We run copper polishers for chip making and need a patterned 300 mm silicon test wafer to qualify them.
One test field, repeated over the front, should show how evenly a tool polishes from centre to edge.

1. It runs in our carriers, aligners and chucks, to SEMI M1: diameter 300 ± 0.2 mm, thickness 0.775 ± 0.025 mm at the rim, an unbroken back, and one notch 1.00 to 1.25 mm deep with flanks at 89 to 95°. A 3 mm aligner pin must seat on the flanks.
2. Edge grippers touch the front outside 297 mm diameter, so it stays bare there. The pattern reaches at least 294 mm diameter.
3. The exposure tool prints 26 x 33 mm at most in one shot. We need at least 50 complete fields, nine or more of them across the middle.
4. Right after copper polishing, our stylus must be able to compare dense patterns with plain ground, and wide copper with fine. Line widths run from 0.15 µm or finer to 1 mm or wider, and copper fill from 30% or less to 65% or more.
5. Each complete field has a break test: at least 15 mm of the finest line, passing 3 µA or more at 0.1 V. Its two contacts are at least 1.5 mm each way. Probes touch each contact twice and dig up to 1 µm each time.
6. It survives a 400 °C bake at 0.0001 mbar, fluorocarbon and oxygen plasma, copper plating bath, slurry and pure water. After the bake it is flat within 0.1 mm.
7. It can be picked up level by one edge, held across 70 mm, even with a jerk.
8. We take 5,000 a year of one pattern, at no more than 600 dollars each, pattern tooling included.
9. The maker is a silicon wafer shop. It has no exposure or etching tools, so that work is sent out, and its copper line lays no less than 8 µm.

**Design reasoning**

## What the probe and the polisher ask for

The standard settles the outline. Two needs pull the copper in opposite directions:

- **Probing.** Two touches of 1 µm can dig 2 µm into a contact, so the contacts need more than 2 µm of copper.
- **Fine lines.** A line under 0.15 µm wide can only be filled if its trench is shallow. I choose 0.13 µm.

The handling load is the wafer's own weight. The mass is π x 15² x 0.0775 cm³ x 2.33 g/cm³ = 128 g. A grip 70 mm wide reaches 4 mm in from the rim, which leaves a lever of 146 mm. The stress there is 6 x 0.128 x 9.81 x 0.146 / (0.07 x 0.000775²) = 26 MPa. A jerk doubles it to 52 MPa, and I allow 100 MPa for polished silicon.

## Two depths of copper, and nothing between them

Copper is inlaid in trenches through an insulating film and polished flush. I use two films: a fine level of 0.5 µm and a top level of 2.5 µm.

| Question | Chosen | Rival | Why the rival loses |
|---|---|---|---|
| Wiring levels | Two, 0.5 and 2.5 µm | One of 0.5 µm | The probes dig through the contacts |
| | | One of 2.5 µm | A 0.13 µm trench would be 19 times as deep as wide; at 0.5 µm it is under 4 |
| Joining the levels | Trenches through the full film, touching where they cross | A separate via level | A third reticle, film, copper coat and polish, against the price aim |
| Insulating film | Spin-on silicone resin | Vapour-deposited oxide | Needs a vacuum deposition chamber; the resin needs a spinner and an oven |
| Field | 25.8 x 32.8 mm | Half that height | About twice the exposures, and no room for this pattern |
| Lane marking | Copper lines | Grooves 0.3 mm deep | Leave 0.475 mm of silicon, where bending stress is (0.775 / 0.475)² = 2.7 times as high |

The contacts run through both films, so they have 3.0 µm of copper and keep 1 µm after two touches, less what the polisher hollows out. A top film of 1.5 µm would leave nothing.

## Filling the front with whole fields

The field is 0.2 mm under the exposure limit each way. The middle field's centre is 0.6 mm below the wafer's centre. This gives 61 complete fields, 11 of them across the middle. Partial fields fill the rest, which makes 104 fields on the lower film and 102 on the upper.

The layers step inwards at the rim. The lower film ends at R148, the upper at R147.5 and the copper at R147.2. The upper film therefore lies wholly on the lower one, and at least 0.3 mm of film closes the outermost trenches.

## What one field measures

**Dense against plain.** The lower level has a ruling for each block:

| Block | Line width / pitch, µm | Fill |
|---|---|---|
| Five 4.7 mm arrays | 0.13/0.26, 0.18/0.36, 0.25/0.5, 0.5/1, 1.5/2 | 50%, the last 75% |
| Shared rows of the two 6.1 mm arrays | 1/2 | 50% |
| 3.9 mm square | 3/4 | 75% |
| Seven straps | 0.25/1 | 25% |

The top level has one ruling, 2 µm lines at a 6 µm pitch, or 33%. Its columns cross the lower rows, with a copper node at each crossing. In the solid, each ruled box is open over its full area; the reticle divides it into lines.

**Wide copper.** Solid bars stand in the arrays, and the contacts are 1.7 x 1.9 mm. These are where a polisher hollows the copper out.

**Break test.** One 0.13 µm line folds back and forth between the contacts on the lower level. Its length is four runs of 2.9, five links of 0.64 and two leads of 3.15 mm, or 21.1 mm. With a 30 nm barrier, 70 x 470 nm of copper remains. At 3 µΩ cm that is 19 kΩ, and 0.1 V drives 5 µA. A film of 0.25 µm would pass only 2.4 µA. The top level has no copper over this line except the contacts, so nothing bridges its folds.

**Frames.** Copper borders 0.06 mm wide frame the arrays and mark the lanes. Apart from one crossing, each stops at least 0.02 mm short of the next, so the borders by themselves form no closed copper turn.

## A disc that locates, insulates and stays flat

The notch is 1.1 mm deep with 90° flanks. Its root radius of 1 mm is smaller than the pin's 1.5 mm, so the pin bears on the flanks and clears the root by (1.5 - 1) x (√2 - 1) = 0.21 mm. Shoulders of R0.8 leave 0.79 mm of straight flank, and the pin touches within it. The edges are rounded to 0.35 mm, notch included, so that no sharp corner can chip in a carrier slot.

The silicon would short the break test, so 0.5 µm of thermal oxide lies under the copper. It also holds the wafer flat. Bow is 3 x S x R² / (180 GPa x h²), or 0.62 µm for each N/m of film force S. I assume these stresses:

- copper over 15% of 3 µm at 300 MPa: 135 N/m
- resin over the rest at 30 MPa: 76 N/m
- oxide, compressed at 300 MPa: -150 N/m

The sum bows the wafer about 0.04 mm. Oxide on both faces would cancel itself and leave 0.13 mm, so it is stripped from the back.

## Eight microns of copper for half a micron of trench

The copper line can't lay a thin coat, so most of the copper is polished off again. Unevenness of 3% in 8 µm means 0.24 µm of overpolish. If the slurry cuts copper 100 times as fast as the barrier, that costs 2.4 nm of its 30 nm. The copper is annealed before polishing, while the overfill can still feed the lines as their grains grow.

## Pieces and how they are made

| Piece | Material | Process | What it asks of the shape |
|---|---|---|---|
| Wafer | Crystal silicon, thermal oxide finish | Notched, sawn, edge-ground, lapped, polished; oxidised outside | 0.06 mm of stock on faces and rim; round notch root |
| Lower dielectric | Silicone (methyl silsesquioxane resin) | Spun on, cured at 400 °C, exposed, plasma-etched | Even thickness, one repeated field |
| Dielectric | Silicone, same resin | The same | The same |

Barrier and copper are coats in the trenches and not pieces. The crystal and two reticles are bought in. There are no fasteners or adhesive; each film bonds to the layer below as it cures.

## Order of work

1. Notch the crystal, slice it, round the edge, lap, polish and clean.
2. Grow the oxide and strip it from the back.
3. Spin and cure the lower film, expose, etch and strip the resist.
4. Lay barrier and copper, clear the rim, anneal, polish the copper down to 1 µm above the film, clean, inspect and pack.
5. The buyer's polisher takes off the rest, and the stylus reads that level now.
6. Clean the wafer that comes back, and repeat steps 3 to 5 for the upper film.

The shop stops 1 µm above each film because polishing it flush would leave the buyer's polisher nothing to do. Leaving the full 8 µm at 300 MPa would bow the wafer 8 x 300 x 0.62 µm = 1.5 mm. The shop's own polisher has to take that bow, so it needs a trial before release. Another point is still open: will the buyer take it twice, still bowed up to (300 + 135 + 76 - 150) x 0.62 µm = 0.22 mm, with the added freight and cleaning inside the 600 dollars?

## Check against the brief

| Need | Verdict |
|---|---|
| 1. Tool fit | Met, except that the buyer must still accept the 0.22 mm bow before polishing: 300 ± 0.2 mm, 0.775 ± 0.025 mm at the bare rim, plain back, notch 1.1 mm and 90°, pin on the flanks |
| 2. Rim and reach | Met: bare outside 296 mm, copper to 294.4 mm |
| 3. Fields | Met: 25.8 x 32.8 mm, 61 complete, 11 across |
| 4. Polishing patterns | Not met until the buyer agrees to polish each level and read it before the next film. The patterns themselves suffice: 0.13 µm to 1.7 mm wide, 25 to 75% fill |
| 5. Break test | Length and contact size met: 21.1 mm against 15, 1.7 x 1.9 mm against 1.5 each way. Copper depth to be measured after polishing: 3.0 µm less the hollowing, against 2 µm dug. Current to be tested: 5 µA worked out, against 3 |
| 6. Bake, vacuum, chemicals | To be tested, once the loss of film in plasma is worked out; flatness about 0.04 mm on assumed stresses |
| 7. Lifting by one edge | Met: 52 MPa with a jerk, against 100 MPa |
| 8. Volume and price | Not costed. The shop's work, the work sent out, the reticles and both trips must be priced before release. One repeated field, two reticles, no via level and spin-on films help to keep the price down |
| 9. Maker | Met but for the shop's polishing at 1.5 mm of bow, still to be tried: 8 µm of copper accepted; oxidising, spinning, exposure and etching sent out |

Weak spots that stay open:

- The upper film buries the fine arrays, so a stylus can't read them again on the finished wafer. The buyer must agree to this along with the two polishes.
- Both films are the same resin, with no stop layer between them. Etch time alone sets the depth of the upper trenches, so a cut through a first article must show that they reach the lower copper.
- Oxygen plasma can attack this resin, and fluorocarbon plasma etches it, as it does to cut the trenches. The buyer must say how long each plasma runs, so that the loss can be worked out. Too great a loss calls for a capping layer, which isn't in the model yet.
- 2.5 µm is thick for a spun film, which may crack. A first article must settle this and the plasma loss.
- Bare copper tarnishes, so bakes are in vacuum or nitrogen and the wafer is kept in a closed, dry case.

The model that follows shows the wafer with both levels polished, so the two trips to the buyer's polisher don't alter it. I won't release it until the buyer has answered on them.

design.py (build123d, millimetres) builds the pieces and their assembly, and ends with product, the parts list, where each made piece names the folder of its shop programs. Its other words: order: each copy with the way it comes from, and how far; yearly: how many are made in a year; spec: the ratings, loads, sizes and flows of such a product; tolerances: datums, sizes and fits that matter, by piece.

FILE: design.py
from math import hypot, radians, sin, sqrt, tan

from build123d import *
from build123d import SkipClean


# Rim, back and 90 degree notch to SEMI M1
DIAMETER = 300
THICKNESS = 0.775  # with the 0.5 um of thermal oxide that insulates the copper from the silicon
EDGE_R = 0.35
NOTCH_DEPTH = 1.1
NOTCH_R = 1  # at the root, which the aligner's 3 mm pin clears by 0.2
SHOULDER_R = 0.8  # where the notch meets the rim
STOCK = 0.06  # on the faces and rim of the sawn slice
RADIUS = DIAMETER / 2
NOTCH_Y = RADIUS - NOTCH_DEPTH + NOTCH_R  # centre of the root
APEX_Y = NOTCH_Y - NOTCH_R * sqrt(2)  # where the flanks would meet

# Two wiring levels: each is a low-k film with trenches through it, which the copper coat fills flush
LOWER_FILM = 0.0005  # the fine level
UPPER_FILM = 0.0025  # the thick top level, which bears the probes
RIM = 2  # bare ring round the films
LOWER_R = RADIUS - RIM
UPPER_R = LOWER_R - 0.5
PATTERN_R = UPPER_R - 0.3  # the copper ends inside both films

# Exposure fields
FIELD_W, FIELD_H = 25.8, 32.8
COLUMNS, ROWS = 13, 11  # with those that only graze the rim
MAP_Y = -0.6  # the middle field's centre

# One field, measured from its lower left corner; a box is (left, bottom, right, top)
# Seven dot arrays, with a dot wherever an upper column crosses a lower row.
# Columns and rows are (count, width); the dark bar is a box about the array's centre
SMALL_AT = [(4.8, 19.2), *((x, y) for x in (10.35, 15.9) for y in (19.2, 13.6))]
SMALL, SMALL_COLUMNS, SMALL_ROWS, SMALL_BAR = 4.7, (6, 0.6), (6, 0.55), (-2.35, -0.69, -1.65, 2.35)
LARGE_AT = [(x, 7.3) for x in (9.6, 16.6)]
LARGE, LARGE_COLUMNS, LARGE_ROWS, LARGE_BAR = 6.1, (10, 0.45), (7, 0.6), (-2.45, -3.05, 0.6, -2.25)
# Two barred arrays
COLUMN_AT, COLUMN_SIDE, COLUMN_LINES, COLUMN_BAR = (21, 19.6), 3.9, (5, 0.65), (20, 19.35, 22.95, 19.85)
ROW_AT, ROW_SIDE, ROW_LINES, ROW_BAR = (5.1, 13.9), 4.2, (6, 0.55), (3.4, 15.45, 5.9, 16)
# Line block; its lines show a dash over each of the lower level's straps
FOOT, HEAD = 22.3, 32.3
LINES_X = {  # by width
    0.04: (7.2, 9.8, 10.6, 12.2, 14.4, 15.1, 16.3, 19.4, 22.4, 22.9),
    0.15: (8, 9, 11.4, 12.9, 13.8, 15.8, 17.3, 18.1, 20.1),
}
HEAVY_X, HEAVY = (20.8, 21.7), 0.45
BANDS = [(5.4, 23.8, 6, HEAD), (6.2, FOOT, 6.8, HEAD), (25.1, FOOT, 25.5, HEAD)]
BROKEN_LINE = [(18.9, bottom, 19.05, top) for bottom, top in ((FOOT, 26.4), (31.2, HEAD))]
STRAP_BLOCK, STRAPS = (7.7, FOOT, 20.35, HEAD), (7, 1.1)
# Line width and pitch in um: the lower level has a ruling for each block, the upper has one for all
FINE_RULINGS = [(0.13, 0.26), (0.18, 0.36), (0.25, 0.5), (0.5, 1), (1.5, 2), (1, 2), (3, 4), (0.25, 1)]
TOP_RULING = (2, 6)
# Border strip: alignment marks on both levels, and targets on the upper one
MARKS = [(18.65, 0.35, 18.95, 1.15), (19.25, 0.8, 19.55, 1.1)]
TARGETS = [(left, 0.25, right, 1.3) for left, right in ((12.7, 13.4), (13.9, 15), (21.2, 24.2), (24.6, 25.55))]
# Two probe pads through both levels, and the lower level's serpentine that runs from the one to the other
PADS = [(left, 3.55, left + 1.7, 5.45) for left in (0.15, 2.15)]
SERPENTINE, RUNS, FINEST = (0.4, 0.4, 3.6, 3.3), 6, 0.00013  # its box, and its runs' count and width
# Scribe lanes, the arrays' frames and the monitor cells' borders: a line's place, then its ends and crossings
BORDER = 0.06
SLIT = 0.02  # a border stops so far short of the next, so that no closed turn forms
LANE_X, LANE_Y = FIELD_W - 0.1, 0.1
START, TOP = -BORDER / 2, FIELD_H + BORDER / 2  # toward the next fields' lanes
ACROSS = [
    (LANE_Y, START, LANE_X), (1.45, 6.4, LANE_X), (3.4, 4, 7.9), (3.8, 6.1, 21.2), (5.4, 20.1, LANE_X),
    (5.7, START, 6.1), (7.6, 3.1, 6.1), (7.8, START, 1.8), (8.9, 20.1, LANE_X), (10.8, 3.1, 20.2), (11.4, 2.6, 7.6),
    (12.5, 18.7, LANE_X), (16.4, 1.8, 25.4), (17.3, 18.7, 24.5), (18.1, 23.4, LANE_X), (22, START, LANE_X),
    (31.9, START, 4.7),
]
UPRIGHT = [
    (1.8, 5.7, 22), (2.6, 5.7, 16.4), (3.2, 7.6, 10.8), (3.7, 5.7, 7.6), (4, LANE_Y, 5.7), (4.7, 7.6, 10.8),
    (4.7, 22, TOP), (5, LANE_Y, 3.4), (6.1, 3.4, 10.8), (6.4, LANE_Y, 3.4), (7.6, 10.8, 16.4, 22),
    (7.9, LANE_Y, 1.45, 3.8), (13.1, 3.8, 10.8, 16.4, 22), (18.7, 10.8, 16.4, 22), (20.1, 3.8, 12.5),
    (21.2, 1.45, 5.4), (21.5, 5.4, 8.9), (21.5, 16.4, 17.3), (22.9, 5.4, 8.9), (23.4, 8.9, 12.5), (23.4, 17.3, 22),
    (24.3, 5.4, 8.9), (24.4, 16.4, 17.3), (25.3, 12.5, 16.4), (LANE_X, START, TOP),
]


def square(centre, side):
    x, y = centre
    return x - side / 2, y - side / 2, x + side / 2, y + side / 2


def columns(box, count, width):
    """Evenly spaced upright boxes that fill a box from side to side."""
    left, bottom, right, top = box
    pitch = (right - left - width) / (count - 1)
    return [(left + k * pitch, bottom, left + k * pitch + width, top) for k in range(count)]


def flipped(box):
    left, bottom, right, top = box
    return bottom, left, top, right


def rows(box, count, width):
    return [flipped(column) for column in columns(flipped(box), count, width)]


def strokes(lines):
    """Upright borders, each from one meeting to the next."""
    short = BORDER / 2 + SLIT
    return [(x - BORDER / 2, start + short, x + BORDER / 2, end - short)
            for x, *stops in lines for start, end in zip(stops, stops[1:])]


def serpentine():
    """One unbroken line, whose first and last runs reach up into the pads."""
    runs, turns = columns(SERPENTINE, RUNS, FINEST), rows(SERPENTINE, 2, FINEST)
    links = [(runs[k][0], turns[k % 2][1], runs[k + 1][2], turns[k % 2][3]) for k in range(RUNS - 1)]
    leads = [(*run[:3], pad[3]) for run, pad in zip((runs[0], runs[-1]), PADS)]
    return runs[1:-1] + links + leads


def lines(places, width):
    return [(x - width / 2, FOOT, x + width / 2, HEAD) for x in places]


def stacked():
    """The solid copper that both levels have."""
    bars = [(x + left, y + bottom, x + right, y + top)
            for centres, (left, bottom, right, top) in ((SMALL_AT, SMALL_BAR), (LARGE_AT, LARGE_BAR))
            for x, y in centres]
    return bars + [ROW_BAR] + lines(HEAVY_X, HEAVY) + PADS + MARKS


def lower_level():
    """A field's boxes of solid copper, and its gratings as (boxes, ruling)."""
    first, second = (square(centre, LARGE) for centre in LARGE_AT)  # these two share their rows
    blocks = [rows(square(centre, SMALL), *SMALL_ROWS) for centre in SMALL_AT]
    blocks += [rows(first[:2] + second[2:], *LARGE_ROWS), [square(COLUMN_AT, COLUMN_SIDE)], rows(STRAP_BLOCK, *STRAPS)]
    return stacked() + serpentine(), list(zip(blocks, FINE_RULINGS))


def upper_level():
    blocks = [columns(square(centre, SMALL), *SMALL_COLUMNS) for centre in SMALL_AT]
    blocks += [columns(square(centre, LARGE), *LARGE_COLUMNS) for centre in LARGE_AT]
    blocks += [columns(square(COLUMN_AT, COLUMN_SIDE), *COLUMN_LINES), rows(square(ROW_AT, ROW_SIDE), *ROW_LINES)]
    blocks += [lines(places, width) for width, places in LINES_X.items()] + [BANDS, BROKEN_LINE]
    borders = strokes(UPRIGHT) + [flipped(box) for box in strokes(ACROSS)]
    return stacked() + [COLUMN_BAR] + TARGETS + borders, [(boxes, TOP_RULING) for boxes in blocks]


def fields():
    """The lower left corner of each exposure that reaches the films."""
    centres = [place.position + (0, MAP_Y) for place in GridLocations(FIELD_W, FIELD_H, COLUMNS, ROWS)]
    return [(x - FIELD_W / 2, y - FIELD_H / 2) for x, y, _ in centres
            if hypot(max(abs(x) - FIELD_W / 2, 0), max(abs(y) - FIELD_H / 2, 0)) < LOWER_R]


def film(radius, thickness, solid, gratings):
    """A film with the field's trenches stepped over it; they run out at the rim."""
    # The fine lines in each box of a grating are drawn as the one opening that they fill
    figures = solid + [box for boxes, _ in gratings for box in boxes]
    with BuildSketch() as field:
        add([Face(Wire.make_polygon([(x0, y0), (x1, y0), (x1, y1), (x0, y1)])) for x0, y0, x1, y1 in figures])
    trenches = [(face, face.outer_wire(), [tuple(v) for v in face.vertices()]) for face in field.faces()]
    frame, lands = Rectangle(FIELD_W, FIELD_H, align=Align.MIN), []
    for x, y in fields():
        if land := frame & Pos(-x, -y) * Circle(radius):
            exposed, openings = Pos(-x, -y) * Circle(PATTERN_R).face(), []
            for face, outline, corners in trenches:
                inside = [hypot(x + u, y + v) < PATTERN_R for u, v, _ in corners]
                if any(inside):
                    openings += [outline] if all(inside) else (face & exposed).wires()
            lands.append(Solid.extrude(Pos(x, y) * Face(land.wire(), openings), (0, 0, thickness)))
    with SkipClean():  # each field keeps a face of its own
        return lands[0].fuse(*lands[1:], glue=True)


def make_wafer(stock=0, flank=45, shoulder=SHOULDER_R):
    """The silicon: finished, or as the sawn slice with its roughed notch."""
    apex, spread = NOTCH_Y - NOTCH_R / sin(radians(flank)), RIM * tan(radians(flank))
    with BuildPart() as wafer:
        with BuildSketch(Plane.XY.offset(-stock)) as outline:
            Circle(RADIUS + stock)
            Polygon((0, apex), (spread, apex + RIM), (-spread, apex + RIM), align=None, mode=Mode.SUBTRACT)
            fillet(outline.vertices().group_by(Axis.Y)[-1], shoulder)
            fillet(outline.vertices().sort_by_distance((0, 0))[0], NOTCH_R)
        extrude(amount=THICKNESS + 2 * stock)
        fillet(wafer.edges().filter_by(Plane.XY), EDGE_R + stock)
    return wafer.part


def make_lower_dielectric():
    return film(LOWER_R, LOWER_FILM, *lower_level())


def make_dielectric():
    return film(UPPER_R, UPPER_FILM, *upper_level())


if __name__ == "__main__":
    assembly = Compound(children=[
        Location((0, 0, 0)) * make_wafer(),  # Wafer-1
        Location((0, 0, THICKNESS)) * make_lower_dielectric(),  # Lower dielectric-1
        Location((0, 0, THICKNESS + LOWER_FILM)) * make_dielectric(),  # Dielectric-1
    ])

# Spin-on low-k is methyl silsesquioxane (MSQ), a silicone resin that cures to hard carbon-doped oxide
FILM_GRADE = "silicone"
LAYERS = ["Wafer-1", "Lower dielectric-1", "Dielectric-1"]

product = {
    "name": "Patterned 300 mm silicon test wafer",
    "yearly": 5000,
    "pieces": {
        "Wafer": {"folder": "wafer", "material": "crystal silicon", "finish": "#16284a polished thermal oxide"},
        "Lower dielectric": {"folder": "lower_dielectric", "material": FILM_GRADE, "finish": "#33689c polished"},
        "Dielectric": {"folder": "dielectric", "material": FILM_GRADE, "finish": "#58aadc polished"},
    },
    # Each film is formed on the layer below and bonds to it chemically as it cures, with no adhesive or other join
    "order": [{"put": LAYERS[:1]}, *[{"put": [layer], "from": [0, 0, 1], "travel": 5} for layer in LAYERS[1:]]],
    "tolerances": {"Wafer": {
        "datums": [[0, 0, 0], [RADIUS, 0, THICKNESS / 2]],
        "features": [{"at": [RADIUS, 0, THICKNESS / 2], "size": [-0.2, 0.2]},
                     {"at": [RADIUS - RIM / 2, 0, THICKNESS], "place": 0.025},
                     *[{"at": [side * NOTCH_R, APEX_Y + NOTCH_R, THICKNESS / 2], "place": 0.07}
                       for side in (-1, 1)]],  # the notch's flanks
    }},
    "spec": {
        "size": [DIAMETER, DIAMETER, THICKNESS + LOWER_FILM + UPPER_FILM],
        "grams": 128,
        "wafer": DIAMETER,
        "mates": [["Wafer-1", "wafer 300"]],
        "vacuum": LAYERS,
        "mbar": 1e-4,
        "bake_c": 400,  # in vacuum or nitrogen, since bare copper oxidises
        "range_c": [15, 400],
        "wetted": LAYERS,
        "meets": ["CF4 plasma", "O2 plasma", "copper sulphate", "polishing slurry", "pure water"],
    },
}
